Large touring motorcycles carry heated clothing, lamps and audio, and idle for long spells. The engine builder needs a three-phase alternator stator: the fixed, wound half of the generator, inside a magnet cup that the crankshaft turns, with its leads to the regulator. It runs in hot oil splash. A workshop replaces it whole, feeding the finished leads out through the crankcase from inside, with no joint made on the engine. The need is 100,000 a year.

The maker winds small electrical machines. It allows at most 7.2 A/mm² in oil-splashed windings at rated output, and has no labour for hand joints between coils.

| Item | Target or limit |
|---|---|
| Output at 14.4 V DC, oil at 100 °C | at least 20 A at 1,000 rpm and 45 A from 3,000 rpm |
| Open-circuit voltage between leads | at most 110 V rms at 5,500 rpm |
| Temperature | oil 100 °C in use, 150 °C at worst; starts at −30 °C |
| Mass with leads | at most 2.2 kg |
| Rotor | 24 poles, magnets 30 mm long, 151.5 mm inside; cup floor 38 mm from the stator's seat |
| Crankcase boss | spigot 74.6 mm, 9 mm long; seat 92 mm across; four No. 10 socket screws on an 84.5 mm circle, 7 N·m |
| Room behind the seat, outside it | 20 mm |
| Lead exit | 15.9 mm bore through a 23.5 mm wall, oil-tight; inner mouth about 102 mm from the crank axis, nearly midway between two screws |
| Regulator | 200 mm of lead run from the case's outer face; inlet bore 15.2 mm, three 3.18 mm pins on a 7 mm circle; 1.6 mm latch fork, 13.2 mm between its prongs, 28.5 mm from the inlet's floor |

The designer's answer:

**What the rating puts into copper and screws**

I rate the stator at 50 A, a tenth above the need. A bridge rectifier then draws about 0.8 × 50 = 40 A rms from each lead. Even if all 720 W and an estimated 165 W of loss came at 1,000 rpm, the torque would be 885 / 105 = 8.4 N·m. A screw at 7 N·m clamps with about 7 / (0.2 × 0.0048) = 7.3 kN, so four hold 4 × 7,300 × 0.1 × 0.042 = 123 N·m by friction. The spigot only has to centre the core. Heat, copper room and the way out for the leads are the harder problems.

**Eighteen teeth for twenty-four magnets**

With 24 poles, 18 teeth stand 240 electrical degrees apart, so every third tooth belongs to one phase and all coils are wound the same way. Thirty-six teeth would also work, but their extra insulation leaves about a sixth less width for copper at the roots, and there are twice as many coils to wind.

I join the phases in delta. Star would need 1.7 times the copper section in each turn and a fourth joint. Delta can suffer from circulating third-harmonic current, but a coil that spans 240° links almost none: sin(3 × 120°) = 0.

The stack is 26 mm long. One as long as the magnets, 30 mm, would put the lead clamp 38.4 mm from the seat, into the cup's floor, and bring the mass to about 2.2 kg. The outside diameter is 150 mm, for a 0.75 mm air gap.

**Turns between idle and top speed**

I estimate 0.17 mWb in a tooth with warm magnets. Eighteen turns give 4.44 × 200 Hz × 6 × 18 × 0.00017 = 16.3 V rms at 1,000 rpm, or 22 V rectified. Fourteen would give 17 V, barely above the battery and two diode drops. Twenty-one would reach the 110 V limit at top speed, and the higher reactance would pull the output down to about 45 A.

Each phase carries 40 / 1.73 = 23 A. Two 1.45 mm wires in hand give 23 / (2 × 1.65) = 7.0 A/mm². One 2.05 mm wire has the same section but is twice as stiff as the pair round a small tooth. The 36 wires lie in three layers, 4.2 mm deep.

Teeth 4.2 mm wide run at 0.17 / (4.2 × 26) × 1,000 = 1.56 T. At 3.5 mm they would reach 1.87 T and saturate. Finished coils stand 2.5 mm apart at the root, so a fourth layer won't fit.

**Six coils without a joint**

Each phase is one uncut pair of wires through six coils. Its crossovers must pass the other two phases, so each coil leaves a channel at its root on the rotor side, 4.8 mm long and 3 mm deep. Wires laid early run through the channels; the last phase lies on top, up to 7.1 mm off the steel.

Glass-filled PPS is moulded over the core. A coat of epoxy powder would insulate, but give no rims to wind against. The moulding is 0.8 to 0.9 mm thick on the teeth, and its inner rim clears the screw heads by 0.4 mm.

**Getting three leads out of the slots**

Leads run over the rotor side would lie on the crossovers and pass within 0.7 mm of the spinning cup. I therefore sink each splice into a slot and take its lead out on the crankcase side, where 20 mm is free behind the seat.

Each splice joins a lead to two pairs of tails in a crimped copper barrel. Solder could soften in a winding that may pass 170 °C. Barrel and shrink sleeve are 6.0 mm across, and fold in through the 6.3 mm mouth between the insulated shoes. A PPS retainer covers the tails, its three legs stand between splices and rotor, and epoxy locks each splice to its neighbours. Two pegs locate the retainer and a knurled steel rivet holds it. Its knuckles are the highest point, 8.4 mm off the core.

**Through a 15.9 mm bore with the plug on**

The leads have 8 mm² of strands (40 / 8 = 5 A/mm²) in etched PTFE, which stands the oil and bonds to rubber. The fluorocarbon grommet is moulded round them, since a separate one would leave three leak paths. Three ribs seal the bore, with ears inside the wall and a barb outside.

The leads lie in a row so that one mould parting passes through all three. A triangle would leave more rubber round them, but needs a stepped parting.

A hard plug shell has little room: three sheathed sockets on the 7 mm circle already measure 12.2 mm across. A rubber plug, 15.6 mm over its ribs, grips, seals and passes the bore. Brass hoods keep its rubber out of the beryllium copper sockets.

**Tooling for 100,000**

A progressive die cuts one outline for all 52 core sheets of 0.5 mm electrical steel. They are bonded, then the 74.6 mm register is turned, because stacked punched edges don't centre well enough. Needle winding suits open slots and uncut phases. The PPS parts are injection moulded with draft, and grommet and plug are moulded on the leads. The rivet is cold headed, contacts are stamped and curled, and barrels and hoods are cut from tube. Winding wire, lead wire, shrink tubing and the braided polyester sleeve are bought.

**Order of assembly**

1. Bond and turn the core; mould its insulation.
2. Wind the three phases in turn, laying crossovers and tails on the rotor side.
3. Apart from this, mould the grommet on the cut leads, crimp the contacts, swage the hoods, mould the plug and thread on the braid.
4. Crimp leads to tails clear of the coils, shrink the sleeves and fold the splices into their slots.
5. Fit the retainer, drive the rivet, pot the splices, then varnish, bake and test.

**Check against the brief**

- **Output:** to be tested. I estimate 25 A at 1,000 rpm and 52 A at 3,000 rpm in 100 °C oil. At 150 °C the estimate is 48 A, under my own rating. All of it rests on the rotor's flux, which must be measured first.
- **Open-circuit voltage:** to be tested; 5.5 × 16.3 = 90 V warm, an estimated 94 V cold.
- **Current density:** met at rated output, 7.0 A/mm² of 7.2, or 7.1 with the bridge's factor unrounded at 0.816. Cold magnets can push more current for a while.
- **Temperature:** to be tested. The winding should reach 170 to 185 °C in 150 °C oil, within its class 200. Fluorocarbon rubber stiffens at −30 °C, and standard grades seal only to about −20 °C, so grommet and plug need a low-temperature grade, which the model doesn't name yet, and a cold test.
- **Mass:** met, 1.98 kg of 2.2. Three layers of doubled wire are the price of cool copper.
- **Cup depth:** met, 34.4 mm of 38.
- **Boss and screws:** met; the register is 10 mm deep for the 9 mm spigot, and the insulation's rim, 93.2 mm across, clears the 92 mm seat.
- **Room behind the seat:** met; leads and grommet stay within 20 mm, the grommet's lip at about 14 mm.
- **Lead exit:** the plug passes with 0.15 mm a side; ribs and barb must be wetted and squeezed through. Oil-tightness is to be tested: beside the outer leads the rubber is squeezed 0.7 / 2.05 = 34%, which is high. If it tears or takes a set, the ribs must come down from 17.3 mm.
- **Regulator:** reach met, 219 mm or more to the plug's back. Ribs and sockets fit the inlet: 15.6 mm of rubber in 15.2 mm, and 2.95 mm spring throats on the 3.18 mm pins. Latching missed: the groove has the right size and place, but it starts 2.5 mm from the plug's back and the braid laps 6 mm over it, so the fork can't close until the braid is slid back. How to end the braid clear of the groove and still hold it on the plug has to be worked out before release; the model doesn't have this yet. The latch's hold and the plugging force are to be tested.
- **Hand joints between coils:** met, none.
- **Winding build:** to be tested. The outer layer stands 2.6 mm above the cheeks and up to 3.6 mm above the inner rim, so it relies on winding tension and varnish. Over the channels, 3 mm and a 1.55 mm wire exceed the 4.2 mm build, so the coils may bulge there by 0.35 mm, to 5.35 mm off the steel. The last phase's crossovers, drawn with 5.2 mm under them, must be raised to clear that, and cheeks and rim too if turns slip in a winding trial.
- **Volume:** not shown; the winding time per stator, and so the number of machines for 100,000 a year, is still to be worked out.

design.py (build123d, millimetres) builds the pieces and their assembly, and ends with product, the parts list, where each made piece names the folder of its shop programs. Its other words: bodies: what moves as one, the first standing still; joins: how the copies of a body hold; order: each copy with the way it comes from, and how far; stands: false if it is held, hung or bolted down; mounted: what a wall, door or bench holds; set: formed after fitting; part_of: the larger machine; in_place: wound, tied or threaded where it sits; yearly: how many are made in a year; spec: the ratings, loads, sizes and flows of such a product; tools: tool points with their payload; harnesses: wires and cables with their ends, holds and runs, cut to length; tolerances: datums, sizes and fits that matter, by piece.

FILE: design.py
"""Three-phase motorcycle alternator stator: 18 poles in delta, 50 A at 14.4 V, with its harness."""
from functools import cache
from math import cos, hypot, pi, radians, sin, sqrt, tan

from build123d import *


# Rating behind the regulator, and a lead's rms current
VOLTS, AMPS, LEAD_AMPS = 14.4, 50, 40
# It is wound for an assumed rotor of four poles to three teeth (bonded NdFeB 4.5 thick and 30 long, gap 0.75), which gives a tooth this flux at 100 C
ROTOR_POLES, TOOTH_MWB = 24, 0.17
HZ = ROTOR_POLES * 1000 // 120  # at 1000 rpm

# Core; z = 0 is its rotor side
POLES = 18
PITCH = 360 / POLES
OUTER_R, RING_R, BORE_R = 75, 47.2, 37.1
STACK = 26
REGISTER_D, REGISTER_L, LEAD_IN = 74.6, 10, 0.4  # for the crankcase boss
TOOTH_W, EDGE_R = 4.2, 0.4
SHOE_W = 19
HOLE_CIRCLE = 84.5
MOUNT_D, PEG_HOLE_D, INDEX_D, INDEX_AT = 5.2, 4.2, 3.2, 105
LEAD_SLOTS = [180 + k * PITCH for k in (-1, 0, 1)]

# Insulation
LINER = 0.8
DRAFT = 0.5
SWELL = STACK / 2 * tan(radians(DRAFT))
RIM_R, RIM_TOP, RIM_UNDER = 46.6, 1.4, 3  # the rim clears No. 10 socket heads (ASME B18.3) by 0.4
CHEEK_H, CHEEK_W, EAVES_H = 2.4, 10, 1
CORNER_R, COVE_R = EDGE_R + LINER, 0.45

# Winding
WINDING_WIRE = "AWG15 enamelled winding wire, class 200, brown"
COPPER_D, WIRE_D, TURN_PITCH, LAYER_TURNS = 1.45, 1.55, 1.6, 15
LAYERS, BUILD = (11, 10, LAYER_TURNS), 4.2  # wires in each; the inner two are spaced, and leave the crossovers a channel at the root
STRANDS = 2  # in hand, for 7 A/mm2 at full output, so crossovers and tails are pairs
WIRE_AMPS = round(LEAD_AMPS / sqrt(3) / STRANDS, 1)
CHANNEL_L, CHANNEL_H = 3 * TURN_PITCH, LINER + 3  # for two nested pairs, and a tail's turn into its slot
CREST, VARNISH_R = 0.3, 0.5
EYE_W = TOOTH_W + 2 * (LINER + SWELL)
COIL_FROM = RING_R + LINER + SWELL
COIL_TO = COIL_FROM + LAYER_TURNS * TURN_PITCH
SHOE_BACK = COIL_TO + LINER + SWELL

# Delta: each phase is named for the leads at its start and its finish. In the order of winding, with their first teeth
LEADS = "ABC"
PHASES = {"BA": 230, "CB": 250, "AC": 270}
SLOT_OF = dict(zip(LEADS, LEAD_SLOTS))
FIRST_PHASE, _, LAST_PHASE = PHASES
STRIDE = len(PHASES) * PITCH

# Corners of the inner wire of each pair between the coils: r, degrees, z
ROOT_R, CHORD_R, LOW_R, MIDDLE_R, RIDING_R, ENTRY_R = 49, 48.3, 49.7, 50.5, 51.6, 52.7
LOW, MIDDLE, SUNK, DIP, HIGH = -1.6, -3, -3.7, -4.8, -6
# Crossovers, from their tooth on: through the channels of the coils that are wound later, over the roots of the earlier ones
CROSSOVERS = {"BA": [(LOW_R, 4, 0), (LOW_R, 10, LOW), (LOW_R, 30, LOW), (LOW_R, 50, LOW), (LOW_R, 56, 0)],
              "CB": [(LOW_R, 0, MIDDLE), (MIDDLE_R, 10, MIDDLE), (MIDDLE_R, 29, MIDDLE), (RIDING_R, 37, HIGH), (RIDING_R, 42, HIGH), (50.7, 50, -4.2), (50, 56.5, SUNK)],
              "AC": [(ROOT_R, 0, DIP), (CHORD_R, 20, HIGH), (CHORD_R, 40, HIGH), (ENTRY_R, 61, HIGH), (53.5, 66, SUNK)]}
# The last phase's last crossover and its start dip under the retainer, which keeps them from the rotor
UNDER_WEB = [(ROOT_R, 0, DIP), *[(CHORD_R - 0.5, on, DIP) if on % PITCH else (CHORD_R, on, HIGH) for on in range(10, 60, 10)], (CHORD_R, 59, DIP)]
UNDER_FINGERS = [(RIDING_R, -60, -6.3), (RIDING_R, -70, DIP), (52.2, -80, -6.3), (53.8, -90, -4.5)]
# Tails, from their slot on. Each splice takes one pair along the slot and one aslant over the coil beside it
ASLANT_FROM, ASLANT_OVER = (55, 16, SUNK), (55, 12, HIGH)
# Corners of both wires in the slot; the pair turns out of the channel at the level at which it comes
TURN_OUT = [(49, 3), (50.6, 5.3)]
ALONG = [[(54.5, -0.4, -3.2), (54, 1.7, -3.2)], [(58.5, -1, -1.5), (58.2, 0.7, -1.8)]]
OFF_FLANK = [[(53, 3.6, MIDDLE), (54.2, 5, SUNK)], [(56, 0.3, -2.6), (56.4, 2, MIDDLE)], [(58.6, -0.9, -0.8), (58.5, 0.8, -1.2)]]
ASLANT = [[(56.3, 7.3, HIGH), (58.3, 7.5, HIGH)], [(58.6, 2.6, -4), (60.2, 3.6, -4)], [(60.8, 0, -1.8), (61.6, 1.5, -1.2)]]

# Splices in the slots
SPLICE_R, SPLICE_Z, SPLICE_L, SPLICE_D, SPLICE_BORE = 61.2, 5, 14, 5, 3.8
TAILS_D = 2.65  # four stripped wires as crimped, their section reduced by 17%
SHRINK_T, SHRINK_LAP = 0.5, 2
BED_FROM, BED_Z, BED_H = 56.5, 1.5, 22
HELD_Z = BED_Z + BED_H - 1.5  # where the potting grips the jacket

# Retainer and rivet
FOOT_R, FOOT_H, BRIDGE_R, BRIDGE_H, BRIDGE_SPAN = 37.7, 2, 42.6, 7.9, 53
WEB_R, WAIST_R, SCALLOP_W, FLANK_L = 46.5, 54.5, 13.6, 13.5
FINGER_H, FINGER_R, FINGER_T, KNUCKLE_R, KNUCKLE_W = 8.4, 67.5, 2.8, 7, 6.8
NECK_H, PALM_R, PALM_H, BLEND_R, BACK_R = 6.3, 59, 5.1, 0.8, 2.3
KNEE = KNUCKLE_R - FINGER_H
LEG_TO, PEG_L = 24, 4
RIVET_SEAT, RIVET_HEAD_D, RIVET_HEAD_H = 5.6, 7.6, 1.4
RIVET_L, RIVET_NECK_R, RIVET_HOLE_D = 15, 0.5, 4.7
RIVET_D = PEG_HOLE_D + 0.08  # its knurl, 4.5 over the crests, is drawn plain

# Leads: silvered strands in PTFE, which bears the hot oil and the rubber's cure, etched so that rubber and epoxy bond to it
LEAD_MM2, LEAD_D, LEAD_PITCH = 8, 4.2, 4.5
OPEN_BORE = SPLICE_BORE  # of a contact before it is crimped; like the barrel it takes the stripped strands, 3.6 across
CRIMPED_D = 2.9  # the strands as crimped, their section reduced by 17%

# Grommet; x = 0 is the end of its barrel, +x the stator's side
BARREL_D, RIB_D, RIB_PITCH, RIB_L, RIB_EDGE, FIRST_RIB = 14.4, 17.3, 6.2, 4.7, 0.3, -3.1
RIB_NOSE_D = 15.4  # each rib enters the bore by this end and rises to its crest
CASE_BORE = 15.9  # 5/8 in: plug, stretched sleeve and tail pass, the wetted barb folds into its neck, the ribs' crests give 0.7 a side
BARB_D, BARB_AT, BARB_L, LAND = 19, -23, 6.5, 0.5
EAR_AT, EAR_SPAN, EAR_L, EAR_T = 0.7, 26, 5.2, 5.2
STOP = [(0, 8, 10, 4.5), (4, 7.8, 9.6, 4.3), (7.5, 7, 7, 3.2), (10.5, 5.6, 3.6, 1.6), (EAR_SPAN / 2, EAR_L, EAR_T / 2, 1)]  # y, length, depth, round
TAIL_W, TAIL_T, TAIL_L, CUFF_L, CUFF_H = 15.1, 8.6, 47, 6, 0.25
TONGUE_W, TONGUE_T, TONGUE_L, TONGUE_RISE, TONGUE_BEND, LIP_L = 16.4, 7, 14, 17, 20, 1.2
SHOULDER = [(-1.6, 16.2), (0.5, 16), (3, 13.4), (6, 9.4), (9, 7.4), (12, TONGUE_T), (16, TONGUE_T)]  # along the leads, thickness

# Plug; z = 0 is its back
PLUG_L, PLUG_D, NOSE_D, NOSE_RIBS, NOSE_RIB, NOSE_PITCH = 32, 14.5, 15.6, 4, 1.3, 3
NOSE_AT = PLUG_L - (NOSE_RIBS - 1) * NOSE_PITCH - NOSE_RIB
FLAT_L, FLAT_DEPTH = 12, 0.8
GROOVE_D, GROOVE_AT, GROOVE_L = 13, 2.5, 2  # for the regulator's latch
INLET_BORE = NOSE_D - 0.4  # of the regulator, which squeezes the rubber over the hoods by 12%
PIN_D, PIN_R = 3.18, 3.5  # its three 1/8 in pins

# Contacts and their hoods; z = 0 is the end of the lead's jacket
CONTACT_AT, CONTACT_L, CONTACT_T, CONTACT_BORE, CRIMP_L = 11, 19, 0.46, 3.3, 6
THROAT_D = PIN_D - 0.23  # each finger presses with about 7 N
SEAM, SLITS, SLIT_W, SLIT_L = 10, (120, 240), 0.6, 9
HOOD_D, HOOD_BORE, MOUTH_D = 5.2, 4.6, 3.5
HOOD_TO = CONTACT_L + 1
GRIP_D, GRIP_L = LEAD_D - 0.2, 4  # the jacket as the hood squeezes it

# Lie of the harness
ARCHES = [(-67, 20.5, 34), (-70, 8.5, 35), (-67, -12, 35)]
ARCH_LS = (40, 36, 47)  # from the potting to the grommet
GROMMET = Pos(-102, 4, 28) * Rot(Z=5) * Rot(Y=-10)
BARE_RUN, SPREAD = [(-169, 5, 15), (-191, 7, 10), (-211, 0, 6), (-226, -9, 5)], 1.2
SLEEVED_RUN = [(-250, -12.5, 3.5), (-271, -9, 3.5), (-289, -2, 3.5), (-307, 11, 7), (-317, 21, 9.5)]
PLUG_ROLL = 10
PLUG = Pos(-324, 30, 10) * Rot(Z=120) * Plane.YZ.location * Rot(Z=PLUG_ROLL)
SLEEVE_FROM, SLEEVE_LAP, SLEEVE_T = (-228, -14, 5), 6, 0.5
SLEEVE_DS = [26, 23, 21, 19.5, 18.5, 18.5, 18.5, 19, 21, 23, 20, 19.5, 22, 21.5, 18.5, 17, 16.5, 16, 15, 14, 13.5, 13.5, 14, 15, 21]  # at even steps

LIFT = Pos(Z=FINGER_H)
UPRIGHT = (Align.CENTER, Align.CENTER, Align.MIN)


def polar(r, angle, z=0):
    return Vector(r * cos(radians(angle)), r * sin(radians(angle)), z)


def across(line, at):
    """The plane square to a run, with its y up."""
    return Plane(line @ at, x_dir=Vector(0, 0, 1).cross(line % at), z_dir=line % at)


def strand(path, d):
    with BuildPart() as wire:
        with BuildSketch(Plane(path @ 0, z_dir=path % 0)):
            Circle(d / 2)
        sweep(path=path, is_frenet=True)
    return wire.part


def turned(outside, inside=None):
    """A round body between two outlines of r, z; solid if it has no inside."""
    with BuildPart() as body:
        with BuildSketch(Plane.XZ):
            Polygon(*outside, *(inside or [(0, outside[0][1]), (0, outside[-1][1])])[::-1], align=None)
        revolve()
    return body.part


@cache
def punched_stack():
    with BuildPart() as stack:
        with BuildSketch():
            Circle(RING_R)
            with PolarLocations(SHOE_BACK, POLES, PITCH / 2):
                Rectangle(4, SHOE_W, align=(Align.MIN, Align.CENTER))
            Circle(OUTER_R, mode=Mode.INTERSECT)
        extrude(amount=STACK)
        # Teeth, whose outer sheets are coined round where the insulation wraps them
        with BuildSketch(*[place * Plane.YZ.location for place in PolarLocations(RING_R - 1, POLES, PITCH / 2)]):
            RectangleRounded(TOOTH_W, STACK, EDGE_R, align=(Align.CENTER, Align.MIN))
        extrude(amount=SHOE_BACK - RING_R + 1)
        Hole(BORE_R)
        with PolarLocations(HOLE_CIRCLE / 2, 4, 45):
            Hole(MOUNT_D / 2)  # close fit for No. 10 screws, ASME B18.2.8
        with Locations([polar(HOLE_CIRCLE / 2, a) for a in LEAD_SLOTS]):
            Hole(PEG_HOLE_D / 2)
        with Locations(polar(HOLE_CIRCLE / 2, INDEX_AT)):
            Hole(INDEX_D / 2)
    return stack.part


def make_core():
    stack, register = punched_stack(), REGISTER_D / 2
    with BuildPart() as core:
        add(stack)
        # Register that centres on the crankcase boss
        with BuildSketch(Plane.XZ.shift_origin((0, 0, STACK))):
            Polygon((BORE_R - 1, 0), (register + LEAD_IN, 0), (register, -LEAD_IN), (register, -REGISTER_L), (BORE_R - 1, -REGISTER_L - 3), align=None)
        revolve(mode=Mode.SUBTRACT)
    return core.part


def make_insulation():
    stack, half = punched_stack(), STACK / 2
    middle = Plane.XY.offset(half)
    with BuildPart() as bobbin:
        # Liner round the tooth
        with BuildSketch(Plane.YZ.offset(RIM_R + 0.2)) as liner:
            with Locations((0, half)):
                Trapezoid(EYE_W, half + LINER, 90 - DRAFT, align=(Align.CENTER, Align.MIN))
            fillet(liner.vertices().group_by(Axis.Y)[-1], CORNER_R)
        extrude(amount=SHOE_BACK - RIM_R - 0.2)
        # Gabled cheek behind the shoe
        with BuildPart():
            with BuildSketch(Plane.XZ):
                top = STACK + CHEEK_H
                Polygon((COIL_TO, half), (OUTER_R, half), (OUTER_R, top), (COIL_TO + (top - half) * tan(radians(DRAFT)), top), align=None)
            extrude(amount=SHOE_W, both=True)
            with BuildSketch(Plane.YZ):
                Polygon((0, half), (SHOE_W / 2, half), (SHOE_W / 2, STACK + EAVES_H), (CHEEK_W / 2, top), (0, top), align=None)
                mirror(about=Plane.YZ)
            extrude(amount=OUTER_R, mode=Mode.INTERSECT)
            Cylinder(OUTER_R - 0.3, 4 * STACK, mode=Mode.INTERSECT)
        mirror(about=middle)
    with BuildPart() as insulation:
        with BuildSketch(Plane.XZ):
            edge = COIL_FROM - 0.15
            Polygon((RIM_R, -RIM_UNDER), (edge, -RIM_UNDER), (COIL_FROM, half), (edge, STACK + RIM_TOP), (RIM_R, STACK + RIM_TOP), align=None)
        revolve()
        with PolarLocations(0, POLES, PITCH / 2):
            add(bobbin.part)
        # Coves where the liners meet rim and cheeks
        liners = [face for face in insulation.faces() if COIL_FROM + 5 < hypot(face.center().X, face.center().Y) < COIL_TO - 5]
        fillet([edge for face in liners for edge in face.edges() if edge.length < half + LINER], COVE_R)
        add(stack, mode=Mode.SUBTRACT)
    return insulation.part


@cache
def make_coil():
    with BuildSketch(Plane.YZ.offset(COIL_FROM)) as eye:
        with Locations((0, STACK / 2)):
            RectangleRounded(EYE_W, STACK + 2 * LINER, CORNER_R)
    with BuildPart() as turns:
        with BuildSketch(Plane((COIL_FROM, EYE_W / 2, STACK / 2))) as layers:
            with BuildLine():
                length, valley = COIL_TO - COIL_FROM, BUILD - CREST
                Polyline((0, valley), (0, 0), (length, 0), (length, valley))
                for k in range(LAYER_TURNS):
                    SagittaArc((k * TURN_PITCH, valley), ((k + 1) * TURN_PITCH, valley), CREST)
            make_face()
            fillet(layers.vertices().group_by(Axis.Y)[1].sort_by(Axis.X)[1:-1], VARNISH_R)
            fillet(layers.vertices().group_by(Axis.Y)[0], COVE_R)
        sweep(path=eye.sketch.wire())
        # Channel under the outer layer, on the rotor side
        with Locations((COIL_FROM, 0)):
            Box(2 * CHANNEL_L, SHOE_W, CHANNEL_H, align=(Align.CENTER, Align.CENTER, Align.MAX), mode=Mode.SUBTRACT)
    return turns.part


def under_retainer(*beyond):
    """The room from the foot over the rim, the crossovers and the tails to the knees, and on to the points beyond: r, z."""
    inside, palm = FINGER_R - FINGER_T, -PALM_H
    corners = {(RIM_R - 0.35, -NECK_H): BLEND_R, (WAIST_R - 1, -NECK_H): 5, (PALM_R, palm): 5, (inside, palm): 3.5}
    with BuildPart() as room:
        with BuildSketch(Plane.XZ) as section:
            Polygon((0, 0), (RIM_R - 0.7, 0), *corners, (inside, KNEE), *beyond, (0, beyond[-1][1]), align=None)
            for corner, radius in corners.items():
                fillet(section.vertices().sort_by_distance(corner)[0], radius)
        revolve()
    return room.part


@cache
def make_retainer():
    dome, bend = KNUCKLE_W / 2, FINGER_R - KNUCKLE_R
    room = under_retainer((FINGER_R - FINGER_T + 0.3, LEG_TO + 1))
    # A finger swells to a domed knuckle and turns into its slot, as a leg that keeps the splice from the rotor
    with BuildPart() as finger:
        with BuildSketch(Plane.YZ.offset(bend)) as knuckle:
            with Locations((0, dome - FINGER_H)):
                Circle(dome)
        revolve(axis=Axis((bend, 0, KNEE), (0, -1, 0)), revolution_arc=90)
        back, knee = finger.faces().filter_by(GeomType.PLANE).sort_by(Axis.X)
        extrude(back, bend - WEB_R, taper=3.5)
        extrude(knee, LEG_TO - KNEE, taper=1)
    with BuildPart() as retainer:
        # Web, scalloped between the fingers' roots
        with BuildSketch() as plan:
            Circle(WAIST_R)
            with Locations([Rot(Z=LEAD_SLOTS[1] + way * PITCH / 2) * Pos(X=WAIST_R) for way in (-1, 1)]):
                Ellipse(WAIST_R - WEB_R, SCALLOP_W / 2, mode=Mode.SUBTRACT)
            with Locations([Rot(Z=LEAD_SLOTS[1] + way * 3 * PITCH / 2) * Pos(X=WAIST_R) for way in (-1, 1)]):
                Ellipse(FLANK_L, SCALLOP_W / 2, mode=Mode.SUBTRACT)
        extrude(amount=-BRIDGE_H, taper=1)
        fillet([e for e in retainer.edges().group_by(Axis.Z)[0] if e.geom_type != GeomType.CIRCLE], BACK_R)
        with BuildSketch(Plane.XY.offset(1)) as plan:
            Polygon((0, 0), *[polar(2 * OUTER_R, 180 + way * BRIDGE_SPAN / 2) for way in (-1, 1)], align=None)
            Circle(FOOT_R, mode=Mode.SUBTRACT)
            fillet(plan.vertices().sort_by(Axis.X)[-2:], 3)
        extrude(amount=-FINGER_H - 2, taper=1, mode=Mode.INTERSECT)
        # Step down to the foot
        with BuildSketch(Plane.XZ) as step:
            Polygon((0, -FOOT_H), (BRIDGE_R, -FOOT_H), (BRIDGE_R + 1, -FINGER_H), (0, -FINGER_H), align=None)
            fillet(step.vertices().sort_by_distance((BRIDGE_R, -FOOT_H))[0], BLEND_R)
        revolve(mode=Mode.SUBTRACT)
        with Locations([Rot(Z=a) for a in LEAD_SLOTS]):
            add(finger.part)
        add(room, mode=Mode.SUBTRACT)
        # Rivet boss, its seat and the locating pegs
        with Locations(polar(HOLE_CIRCLE / 2, LEAD_SLOTS[1], -RIVET_SEAT)):
            Cone(RIVET_HEAD_D / 2 + 0.1, RIVET_HEAD_D / 2 + 0.4, RIVET_SEAT - 1, arc_size=240, rotation=(0, 0, -120), align=None)
            Cylinder(RIVET_HEAD_D / 2 + 0.3, FINGER_H, align=(Align.CENTER, Align.CENTER, Align.MAX), mode=Mode.SUBTRACT)
            with Locations(Rot(X=180)):
                CounterSinkHole(RIVET_HOLE_D / 2, RIVET_D / 2 + RIVET_NECK_R, RIVET_SEAT, 90)
        with Locations([polar(HOLE_CIRCLE / 2, a) for a in LEAD_SLOTS[::2]]):
            Cone(PEG_HOLE_D / 2 - 0.15, PEG_HOLE_D / 2 - 0.4, PEG_L, align=UPRIGHT)
    return retainer.part


def rivet_outline():
    """r, z; the head bears on z = 0."""
    head, shank = RIVET_HEAD_D / 2, RIVET_D / 2
    return [(0, -RIVET_L), (shank - 0.4, -RIVET_L), (shank, 1.2 - RIVET_L), (shank, 0), (head, 0), (head, RIVET_HEAD_H - 0.4),
            (head - 0.4, RIVET_HEAD_H), (1.6, RIVET_HEAD_H), (1.2, RIVET_HEAD_H - 0.3), (0, RIVET_HEAD_H - 0.3)]


def make_rivet():
    with BuildPart() as rivet:
        with BuildSketch(Plane.XZ) as section:
            Polygon(*rivet_outline(), align=None)
            fillet(section.vertices().sort_by_distance((RIVET_D / 2, 0))[0], RIVET_NECK_R)
        revolve()
    return rivet.part


def crimped_r(outside, bore, copper):
    """Outer radius of a barrel once it is closed on so many mm2."""
    return round(sqrt((outside**2 - bore**2) / 4 + copper / pi), 2)


def splice_outline():
    """As crimped: r, z."""
    tails = crimped_r(SPLICE_D, SPLICE_BORE, pi * TAILS_D**2 / 4)
    lead, middle = crimped_r(SPLICE_D, SPLICE_BORE, pi * CRIMPED_D**2 / 4), SPLICE_L / 2
    return [(tails, 0), (tails, middle - 1), (SPLICE_D / 2, middle), (lead, middle + 1), (lead, SPLICE_L)]


def make_splice():
    """As crimped: the lower half on two pairs of stripped tails, the upper on a lead."""
    outside = splice_outline()
    return turned(outside, [(d / 2, z) for d, (_, z) in zip((TAILS_D, TAILS_D, SPLICE_BORE, CRIMPED_D, CRIMPED_D), outside)])


def shrink_outlines():
    """Outside and inside, as shrunk on tails, barrel and jacket: r, z."""
    inside = [(LEAD_D / 2, -SHRINK_LAP), *splice_outline()[:-1], (LEAD_D / 2, SPLICE_L), (LEAD_D / 2, SPLICE_L + SHRINK_LAP)]
    return [(r + SHRINK_T, z) for r, z in inside], inside


def make_shrink_sleeve():
    return turned(*shrink_outlines())


def make_bed():
    """Epoxy that seals a sleeved splice and the jacket's end, keyed into the turns of the coils on both sides."""
    retainer, coil, splice = make_retainer(), make_coil(), turned(shrink_outlines()[0])
    with BuildPart() as bed:
        with BuildSketch(Plane.XY.offset(BED_Z)):
            side = [(x, x * tan(radians(PITCH / 2)) - EYE_W / 2 - BUILD / 2) for x in (FINGER_R - 1.5, BED_FROM)]
            Polygon(*side, *[(x, -y) for x, y in side[::-1]], align=None)
        extrude(amount=BED_H)
        with Locations(Rot(Z=PITCH / 2), Rot(Z=-PITCH / 2)):
            add(coil, mode=Mode.SUBTRACT)
        add(retainer, rotation=(0, 0, -LEAD_SLOTS[1]), mode=Mode.SUBTRACT)
        with Locations((SPLICE_R, 0, SPLICE_Z)):
            add(splice, mode=Mode.SUBTRACT)
        with Locations((SPLICE_R, 0, SPLICE_Z + SPLICE_L)):
            Cylinder(LEAD_D / 2, BED_H, align=UPRIGHT, mode=Mode.SUBTRACT)
        with BuildSketch(Plane((SPLICE_R, 0, BED_Z))):
            RectangleRounded(2 * WIRE_D, STRANDS * WIRE_D, WIRE_D / 2)
        extrude(amount=SPLICE_Z - BED_Z, mode=Mode.SUBTRACT)
    return bed.part


def grommet_line():
    """The middle lead's way through the grommet, toward the stator."""
    with BuildLine(Plane.XZ) as line:
        Line((-TAIL_L, 0), (0, 0))
        bend = JernArc((0, 0), (1, 0), TONGUE_BEND, TONGUE_RISE)
        Line(bend @ 1, bend @ 1 + (bend % 1) * TONGUE_L)
    return line.wire()


def make_grommet():
    line, barrel = grommet_line(), BARREL_D / 2
    lead = strand(line, LEAD_D)
    with BuildPart() as grommet:
        # Barb, and three broad, tapered sealing ribs between narrow grooves
        with BuildSketch() as profile:
            Polygon((BARB_AT - BARB_L, 0), (0, 0), (0, barrel), (BARB_AT, barrel), (BARB_AT, BARB_D / 2), (BARB_AT - LAND, BARB_D / 2),
                    (BARB_AT - BARB_L, TAIL_T / 2 - 0.2), align=None)
            with Locations([(FIRST_RIB - k * RIB_PITCH, 0) for k in range(3)]):
                Polygon((-RIB_L, 0), (0, 0), (0, RIB_D / 2), (-LAND, RIB_D / 2), (-RIB_L, RIB_NOSE_D / 2), align=None)
            fillet([v for v in profile.vertices() if barrel + RIB_EDGE < v.Y < RIB_D / 2 + RIB_EDGE], RIB_EDGE)
        revolve(axis=Axis.X)
        # Stop: a hump on the rotor side that runs out into two ears
        for y, length, depth, radius in [(-y, *sizes) for y, *sizes in STOP[:0:-1]] + STOP:
            with BuildSketch(Plane.XZ.shift_origin((EAR_AT, 0, 0)).offset(y)) as section:
                Polygon((0, EAR_T / 2), (0, -depth), (length, -depth), (length, EAR_T / 2), align=None)
                nose, *corners = section.vertices().sort_by_distance((length, -depth))
                fillet(corners, 0.8)
                fillet(section.vertices().sort_by_distance(nose)[0], radius)
        loft()
        ears = grommet.faces().sort_by(Axis.Y)
        fillet(ears[0].edges() + ears[-1].edges(), 0.7)
        # Outer tail, with a cuff that is chamfered to enter the bore
        with BuildSketch(Plane.YZ.offset(-TAIL_L)):
            SlotOverall(TAIL_W, TAIL_T)
        extrude(amount=TAIL_L + BARB_AT - 1)
        with BuildSketch(Plane.YZ.offset(-TAIL_L)):
            SlotOverall(TAIL_W + 2 * CUFF_H, TAIL_T + 2 * CUFF_H)
        extrude(amount=CUFF_L)
        chamfer(grommet.faces().sort_by(Axis.X)[0].edges(), 0.6)
        with BuildSketch(Plane.YZ.offset(CUFF_L - TAIL_L)):
            Rectangle(0.4, TAIL_T + CUFF_H)  # the seam is a fine rib, as the mould parts through the leads
        extrude(amount=TAIL_L + BARB_AT - CUFF_L - 1)
        # Shoulder that flows into the tongue, which rises toward the stator and ends in a flared lip
        for at, thickness in [*SHOULDER, (line.length - TAIL_L - LIP_L / 2, TONGUE_T)]:
            with BuildSketch(across(line, (TAIL_L + at) / line.length)):
                SlotOverall(TONGUE_W, thickness)
        loft()
        with BuildSketch(across(line, 1)):
            SlotOverall(TONGUE_W + 1, TONGUE_T + 1)
        extrude(amount=-LIP_L, taper=30)
        with GridLocations(0, LEAD_PITCH, 1, 3):
            add(lead, mode=Mode.SUBTRACT)
    return grommet.part


def contact_wall():
    """Inner r, outer r, z: crimp, body, throat, lead-in."""
    crimp = crimped_r(CONTACT_BORE + 2 * CONTACT_T, CONTACT_BORE, pi * CRIMPED_D**2 / 4)
    socket = [(CONTACT_BORE, CRIMP_L + 1), (CONTACT_BORE, CONTACT_L - SLIT_L), (THROAT_D, CONTACT_L - 0.8), (CONTACT_BORE, CONTACT_L)]
    return [(CRIMPED_D / 2, crimp, z) for z in (0, CRIMP_L)] + [(d / 2, d / 2 + CONTACT_T, z) for d, z in socket]


def curled(wall, wrap=1):
    """The strip goes round by this share of what it does once it is closed."""
    arc = (360 - SEAM) * wrap
    with BuildPart() as curl:
        with BuildSketch(Plane.XZ.rotated((0, 0, 180 - arc / 2))):
            Polygon(*[(outer, z) for _, outer, z in wall], *[(inner, z) for inner, _, z in wall[::-1]], align=None)
        revolve(revolution_arc=arc)
        with Locations([Rot(Z=180 + (a - 180) * wrap) * Pos(CONTACT_BORE / 2, 0, CONTACT_L) for a in SLITS]):
            Box(4 * CONTACT_T, SLIT_W, 2 * SLIT_L, mode=Mode.SUBTRACT)
    return curl.part


def make_contact():
    """A curled socket with three spring fingers that the regulator's pin spreads; the crimp shuts its seam."""
    socket, (inner, outer, _) = curled(contact_wall()), contact_wall()[0]
    with BuildPart() as contact:
        with BuildSketch():
            Circle(outer)
            Circle(inner, mode=Mode.SUBTRACT)
        extrude(amount=CRIMP_L)
        add(socket)
    return contact.part


def hood_outlines():
    """Outside and inside, r, z: on the jacket, on the contact's crimp, clear of its fingers, the mouth."""
    crimp = contact_wall()[0][1]
    inside = [(GRIP_D / 2, -GRIP_L), (GRIP_D / 2, 0), (crimp, 0.5), (crimp, CRIMP_L), (HOOD_BORE / 2, CRIMP_L + 1), (HOOD_BORE / 2, CONTACT_L), (MOUTH_D / 2, HOOD_TO)]
    return [(crimped_r(HOOD_D, HOOD_BORE, pi * r**2), z) for r, z in inside], inside


def make_hood():
    """A seamless tube that keeps the plug's rubber out of the socket, and binds its crimp."""
    return turned(*hood_outlines())


def pin(k):
    """Where lead k meets the plug's back."""
    return polar(PIN_R, 150 + 120 * k)


def make_plug():
    hood = turned(hood_outlines()[0])
    with BuildPart() as plug:
        with BuildSketch(Plane.XZ):
            RectangleRounded(PLUG_D, PLUG_L - 0.2, 0.5, align=(Align.CENTER, Align.MIN))
            with Locations([(0, PLUG_L - NOSE_RIB / 2 - k * NOSE_PITCH) for k in range(NOSE_RIBS)]):
                RectangleRounded(NOSE_D, NOSE_RIB, 0.6)
            with Locations((GROOVE_D / 2, GROOVE_AT)):
                RectangleRounded(PLUG_D, GROOVE_L, 0.5, align=Align.MIN, mode=Mode.SUBTRACT)
            split(bisect_by=Plane.YZ)
        revolve()
        # Thumb flat behind the ribs, which tells how the sockets lie
        with Locations((0, PLUG_D / 2, NOSE_AT - FLAT_L / 2)):
            Box(PLUG_D, 2 * FLAT_DEPTH, FLAT_L, mode=Mode.SUBTRACT)
        with Locations([pin(k) for k in range(3)]):
            Cylinder(LEAD_D / 2, CONTACT_AT, align=UPRIGHT, mode=Mode.SUBTRACT)
            with Locations((0, 0, CONTACT_AT)):
                add(hood, mode=Mode.SUBTRACT)
            with Locations((0, 0, PLUG_L)):
                CounterSinkHole(MOUTH_D / 2 + 0.25, HOOD_D / 2, PLUG_L - CONTACT_AT - HOOD_TO)  # the mould's pin shuts on the hood's rim
    return plug.part


def make_sleeve():
    """Bunched along the leads, and stretched over the plug's back."""
    line = Spline(SLEEVE_FROM, *SLEEVED_RUN, PLUG.position, Plane(PLUG).offset(SLEEVE_LAP).origin, tangents=[(-1, 0, 0), Plane(PLUG).z_dir])
    with BuildPart() as sleeve:
        for step, d in enumerate(SLEEVE_DS):
            with BuildSketch(across(line, step / (len(SLEEVE_DS) - 1))):
                Circle(d / 2)
        loft()
        offset(amount=-SLEEVE_T, openings=sleeve.faces().filter_by(GeomType.PLANE))
    return sleeve.part


def coils_of(phase):
    return [f"Coil-{int((PHASES[phase] + k * STRIDE) % 360 // PITCH) + 1}" for k in range(POLES // len(PHASES))]


def abreast(corners, angle):
    """Both wires at each corner, the second outside the first."""
    return [[polar(r + k * WIRE_D, angle + on, z) for k in range(STRANDS)] for r, on, z in corners]


def tail(way, bends, slot, side):
    """The way of a pair, led round the bends and up that side of the sleeve to the middle of the barrel, which crimps it."""
    crimped = (TAILS_D - WIRE_D) / sqrt(8)
    rise = [(WIRE_D / 2, BED_Z + 0.5), (crimped, SPLICE_Z + 1), (crimped, SPLICE_Z + SPLICE_L / 2)]
    return (way + [[polar(r, slot + on, z) for r, on, z in bend] for bend in bends]
            + [[Vector(SPLICE_R + side * half, k * half, z).rotate(Axis.Z, slot) for k in (-1, 1)] for half, z in rise])


def start_tail(phase):
    """It lies like a crossover, from the first tooth back."""
    first, slot = PHASES[phase], SLOT_OF[phase[0]]
    way = abreast([(r, on, z) for r, on, z in CROSSOVERS[phase][::-1] if on >= PITCH], first - STRIDE)
    if phase == LAST_PHASE:
        return tail(way + abreast(UNDER_FINGERS, first) + abreast([ASLANT_OVER], slot), ASLANT, slot, 1)
    return tail(way, [[(r, on, way[-1][0].Z) for r, on in TURN_OUT], *ALONG], slot, -1)


def finish_tail(phase):
    slot = SLOT_OF[phase[1]]
    if phase == FIRST_PHASE:
        return tail([], OFF_FLANK, slot, -1)
    return tail(abreast([ASLANT_FROM, ASLANT_OVER], slot), ASLANT, slot, 1)


def phase_harness(phase):
    """The coils' own two wires, uncut and varnished with them: a tail, six coils of one hand with five crossovers, a tail."""
    coils, (start, finish) = coils_of(phase), (SPLICES[LEADS.index(lead)] for lead in phase)
    # net, from, to, way
    links = [(phase[0], (coils[0], "start"), (start, "start"), start_tail(phase)),
             (phase[1], (coils[-1], "finish"), (finish, "finish"), finish_tail(phase))]
    for k, (coil, onward) in enumerate(zip(coils, coils[1:])):
        corners = UNDER_WEB if phase == LAST_PHASE and onward == coils[-1] else CROSSOVERS[phase]
        links.append((f"{phase}{k + 1}", (coil, "finish"), (onward, "start"), abreast(corners, PHASES[phase] + k * STRIDE)))
    ends, runs, wires = {}, [], []
    for net, *stops, way in links:
        for k, corners in enumerate(zip(*way), 1):
            points = [LIFT.position + corner for corner in corners]
            a, b = names = [f"{copy} {end} {k}" for copy, end in stops]
            for name, (copy, _), (at, toward) in zip(names, stops, (points[:2], points[:-3:-1])):
                kind = {"by": "lead", "out": (toward - at).normalized()} if copy in coils else {"by": "splice", "along": [0, 0, -1], "after": "@harness"}
                ends[name] = {"on": copy, "at": at, **kind}
            runs.append({"via": [a, round(Polyline(points).length), *points[1:-1], b], "dressed": True})
            wires.append({"kind": WINDING_WIRE, "d": WIRE_D, "from": a, "to": b, "cores": [[net, "1", "1", "brown", WIRE_AMPS]]})
    return {"name": f"Phase {phase}", "after": coils[0], "ends": ends, "runs": runs, "cables": wires}


def loose_way(k):
    """Lead k from the grommet to the plug: a flat row that spreads, and closes to a triangle in the sleeve."""
    line = Spline((GROMMET * Pos(X=-TAIL_L)).position, *BARE_RUN, *SLEEVED_RUN, PLUG.position, tangents=[-Plane(GROMMET).x_dir, Plane(PLUG).z_dir])
    row, triangle, run = Vector((k - 1) * LEAD_PITCH, 0), pin(k).rotate(Axis.Z, PLUG_ROLL), []
    for step in range(13):
        bundled = min(max((step - 3) / 3, 0), 1)
        run.append(LIFT.position + across(line, step / 12).from_local_coords(row * (SPREAD if step else 1) * (1 - bundled) + triangle * bundled))
    return Spline(run, tangents=[line % 0, line % 1])


def output_harness():
    """A lead from each splice to its socket, held by the potting and by the grommet and plug that are moulded on it."""
    ends, holds, runs, wires = {}, {}, [], []
    for k, (lead, slot) in enumerate(SLOT_OF.items()):
        splice, bed, tongue, cuff, back, socket = (f"{place} {lead}" for place in ("splice", "potting", "tongue", "cuff", "plug", "socket"))
        foot, seat = Plane(LIFT * Pos(polar(SPLICE_R, slot))), Plane(LIFT * PLUG * Pos(pin(k)))
        bore, loose = LIFT * GROMMET * Pos(Y=(1 - k) * LEAD_PITCH) * grommet_line(), loose_way(k)
        ends[socket] = {"on": CONTACTS[k], "by": "mould", "at": seat.offset(CONTACT_AT).origin, "out": -seat.z_dir, "mm2": LEAD_MM2}
        ends[splice] = {"on": SPLICES[k], "by": "splice", "at": foot.offset(SPLICE_Z + SPLICE_L / 2).origin, "along": foot.z_dir, "after": "@harness"}
        holds[bed] = {"by": BEDS[k], "at": foot.offset(HELD_Z).origin, "along": foot.z_dir, "after": BEDS[k]}
        holds[tongue], holds[cuff] = ({"by": "Grommet-1", "at": bore @ end, "along": -(bore % end)} for end in (1, 0))
        holds[back] = {"by": "Plug body-1", "at": seat.origin, "along": seat.z_dir}
        knee = bore @ 0 + (bore % 0) * (TAIL_L + TONGUE_BEND * tan(radians(TONGUE_RISE / 2)))
        lie = [loose @ (step / 20) for step in range(1, 20)]
        runs += [[splice, HELD_Z - SPLICE_Z - SPLICE_L / 2, bed, ARCH_LS[k], LIFT.position + ARCHES[k], tongue],
                 {"via": [tongue, round(bore.length), knee, cuff, round(loose.length), *lie, back, CONTACT_AT, socket], "dressed": True}]
        wires.append([lead, f"{splice}.1", f"{socket}.1", f"{LEAD_MM2} mm2 black PTFE 600 V", LEAD_AMPS])
    return {"name": "Output", "after": "Plug body-1", "ends": ends, "holds": holds, "runs": runs, "wires": wires}


if __name__ == "__main__":
    coil, splice, shrink, bed, contact, hood = make_coil(), make_splice(), make_shrink_sleeve(), make_bed(), make_contact(), make_hood()
    assembly = Compound(children=[
        LIFT * make_core(),  # Core-1
        LIFT * make_insulation(),  # Core insulation-1
        *[LIFT * place * coil for place in PolarLocations(0, POLES, PITCH / 2)],  # Coil
        LIFT * make_retainer(),  # Lead retainer-1
        LIFT * Pos(polar(HOLE_CIRCLE / 2, LEAD_SLOTS[1], -RIVET_SEAT)) * Rot(X=180) * make_rivet(),  # Drive rivet-1
        *[LIFT * Rot(Z=a) * Pos(SPLICE_R, 0, SPLICE_Z) * splice for a in LEAD_SLOTS],  # Splice barrel
        *[LIFT * Rot(Z=a) * Pos(SPLICE_R, 0, SPLICE_Z) * shrink for a in LEAD_SLOTS],  # Splice sleeve
        *[LIFT * Rot(Z=a) * bed for a in LEAD_SLOTS],  # Splice potting
        LIFT * GROMMET * make_grommet(),  # Grommet-1
        LIFT * make_sleeve(),  # Braided sleeve-1
        LIFT * PLUG * make_plug(),  # Plug body-1
        *[LIFT * PLUG * Pos(pin(k)) * Pos(Z=CONTACT_AT) * contact for k in range(3)],  # Socket contact
        *[LIFT * PLUG * Pos(pin(k)) * Pos(Z=CONTACT_AT) * hood for k in range(3)],  # Contact hood
    ])

COILS = [f"Coil-{k + 1}" for k in range(POLES)]
SPLICES, SHRINKS, BEDS, CONTACTS, HOODS = ([f"{name}-{k}" for k in (1, 2, 3)]
                                           for name in ("Splice barrel", "Splice sleeve", "Splice potting", "Socket contact", "Contact hood"))

product = {
    "name": "Three-phase motorcycle alternator stator",
    "yearly": 100000,
    "part_of": "motorcycle engine",
    "stands": False,
    "mounted": ["Core-1", "Grommet-1"],  # by the engine's four thread-locked screws, and in the crankcase's wall between stop and barb
    "pieces": {
        "Core": {"folder": "core", "material": "electrical steel M400-50A", "finish": "#505357 paint"},
        "Core insulation": {"folder": "insulation", "material": "PPS-GF40", "finish": "black plastic"},
        "Coil": {"folder": "coil", "material": "copper winding", "finish": "copper"},
        "Lead retainer": {"folder": "retainer", "material": "PPS-GF40", "finish": "black plastic"},
        "Drive rivet": {"folder": "rivet", "material": "cold-heading steel C10C", "finish": "#d9d6b4 zinc steel"},
        "Splice barrel": {"folder": "splice", "material": "copper ETP", "finish": "tin", "set": True},
        "Splice sleeve": {"bought": "heat-shrink tubing 6.4 / 3.2, thin wall, FKM, 200 C", "material": "rubber FKM", "finish": "black rubber"},
        "Splice potting": {"folder": "potting", "material": "cast epoxy", "finish": "black plastic"},
        "Grommet": {"folder": "grommet", "material": "rubber FKM", "finish": "black rubber"},
        "Braided sleeve": {"bought": "expandable braided polyester sleeving 19 (12 to 32)", "material": "fabric", "finish": "#38383a fabric"},
        "Plug body": {"folder": "plug", "material": "rubber FKM", "finish": "black rubber"},
        "Socket contact": {"folder": "contact", "material": "beryllium copper", "finish": "silver", "set": True},  # C17410, 50% IACS
        "Contact hood": {"folder": "hood", "material": "brass C260", "finish": "brass", "set": True},
    },
    "bodies": {"stator": ["Core-1"]},
    "harnesses": [*map(phase_harness, PHASES), output_harness()],
    "joins": [
        ["Core insulation-1", "Core-1", "overmould"],
        *[[coil, "Core insulation-1", "glue"] for coil in COILS],  # wound tight on the tooth and varnished
        *[[hood, contact, "crimp"] for hood, contact in zip(HOODS, CONTACTS)],
        *[[bed, other, "glue"] for bed, shrink in zip(BEDS, SHRINKS) for other in (shrink, "Lead retainer-1")],
        *[[bed, COILS[round(slot / PITCH) + side], "glue"] for bed, slot in zip(BEDS, LEAD_SLOTS) for side in (-1, 0)],
        ["Drive rivet-1", "Core-1", "press"],  # its knurl cuts into the sheets, and its head clamps the retainer
        *[["Plug body-1", hood, "overmould"] for hood in HOODS],
    ],
    "order": [
        {"put": ["Core-1"]},
        {"put": ["Core insulation-1"], "from": [0, 0, 1], "travel": 40},
        *[{"put": coils_of(phase), "in_place": "wound"} for phase in PHASES],  # each over the crossovers of the ones before
        {"group": "harness", "steps": [
            {"put": ["Grommet-1"]},  # moulded on the three cut leads
            {"put": CONTACTS, "from": Plane(PLUG).z_dir, "travel": 15},
            {"put": HOODS, "from": Plane(PLUG).z_dir, "travel": 30},
            {"put": ["Plug body-1"], "from": Plane(PLUG).z_dir, "travel": 40},  # moulded in place
            {"put": ["Braided sleeve-1"], "in_place": "threaded"},  # it widens to pass the plug, and closes on its back
            {"put": SPLICES, "from": [0, 0, -1], "travel": 15},
            {"put": SHRINKS, "in_place": "threaded"}]},  # they wait on the leads until the tails are crimped
        # The tails stand straight out from the rotor side and are crimped there, 10 clear of the coils, with the harness beyond them.
        {"put": ["@harness"], "from": [0, 0, 1], "travel": 40},
        {"put": ["Lead retainer-1"], "from": [0, 0, -1], "travel": 40},
        {"put": ["Drive rivet-1"], "from": [0, 0, -1], "travel": 25},
        {"put": BEDS, "in_place": "poured"},  # a paste that stands in the open slot
    ],
    "tolerances": {"Core": {"general": "ISO 2768-mK", "datums": [[HOLE_CIRCLE / 2, 0, STACK], [REGISTER_D / 2, 0, STACK - REGISTER_L / 2]],
                            "features": [{"at": [REGISTER_D / 2, 0, STACK - REGISTER_L / 2], "size": "H8", "ra": 1.6}]}},
    "spec": {
        # The winding's reactance limits the output at 3000 rpm to 58 A cold, 52 A in oil of 100 C and 48 A at 150 C; 0.03 ohm between leads
        "volts": VOLTS, "amps": AMPS, "watts": VOLTS * AMPS, "hz": HZ, "ka": 0.05, "watts_lost": 165, "cooling": "oil splash", "grams": 1980,
        "mates": [["Core-1", f"PCD {HOLE_CIRCLE}"], ["Core-1", f"crankcase register {REGISTER_D}"],
                  ["Grommet-1", f"crankcase bore {CASE_BORE}"], ["Plug body-1", f"three-pin regulator inlet {INLET_BORE}"]],
        "swap": {"pull": [0, 0, -1], "grip": "Core-1", "release": "four mounting screws", "live": False, "tools": True},
        "use": "motorcycle, in engine oil", "celsius": [-30, 150],  # sleeve and plug lie outside the case, in the weather
    },
}
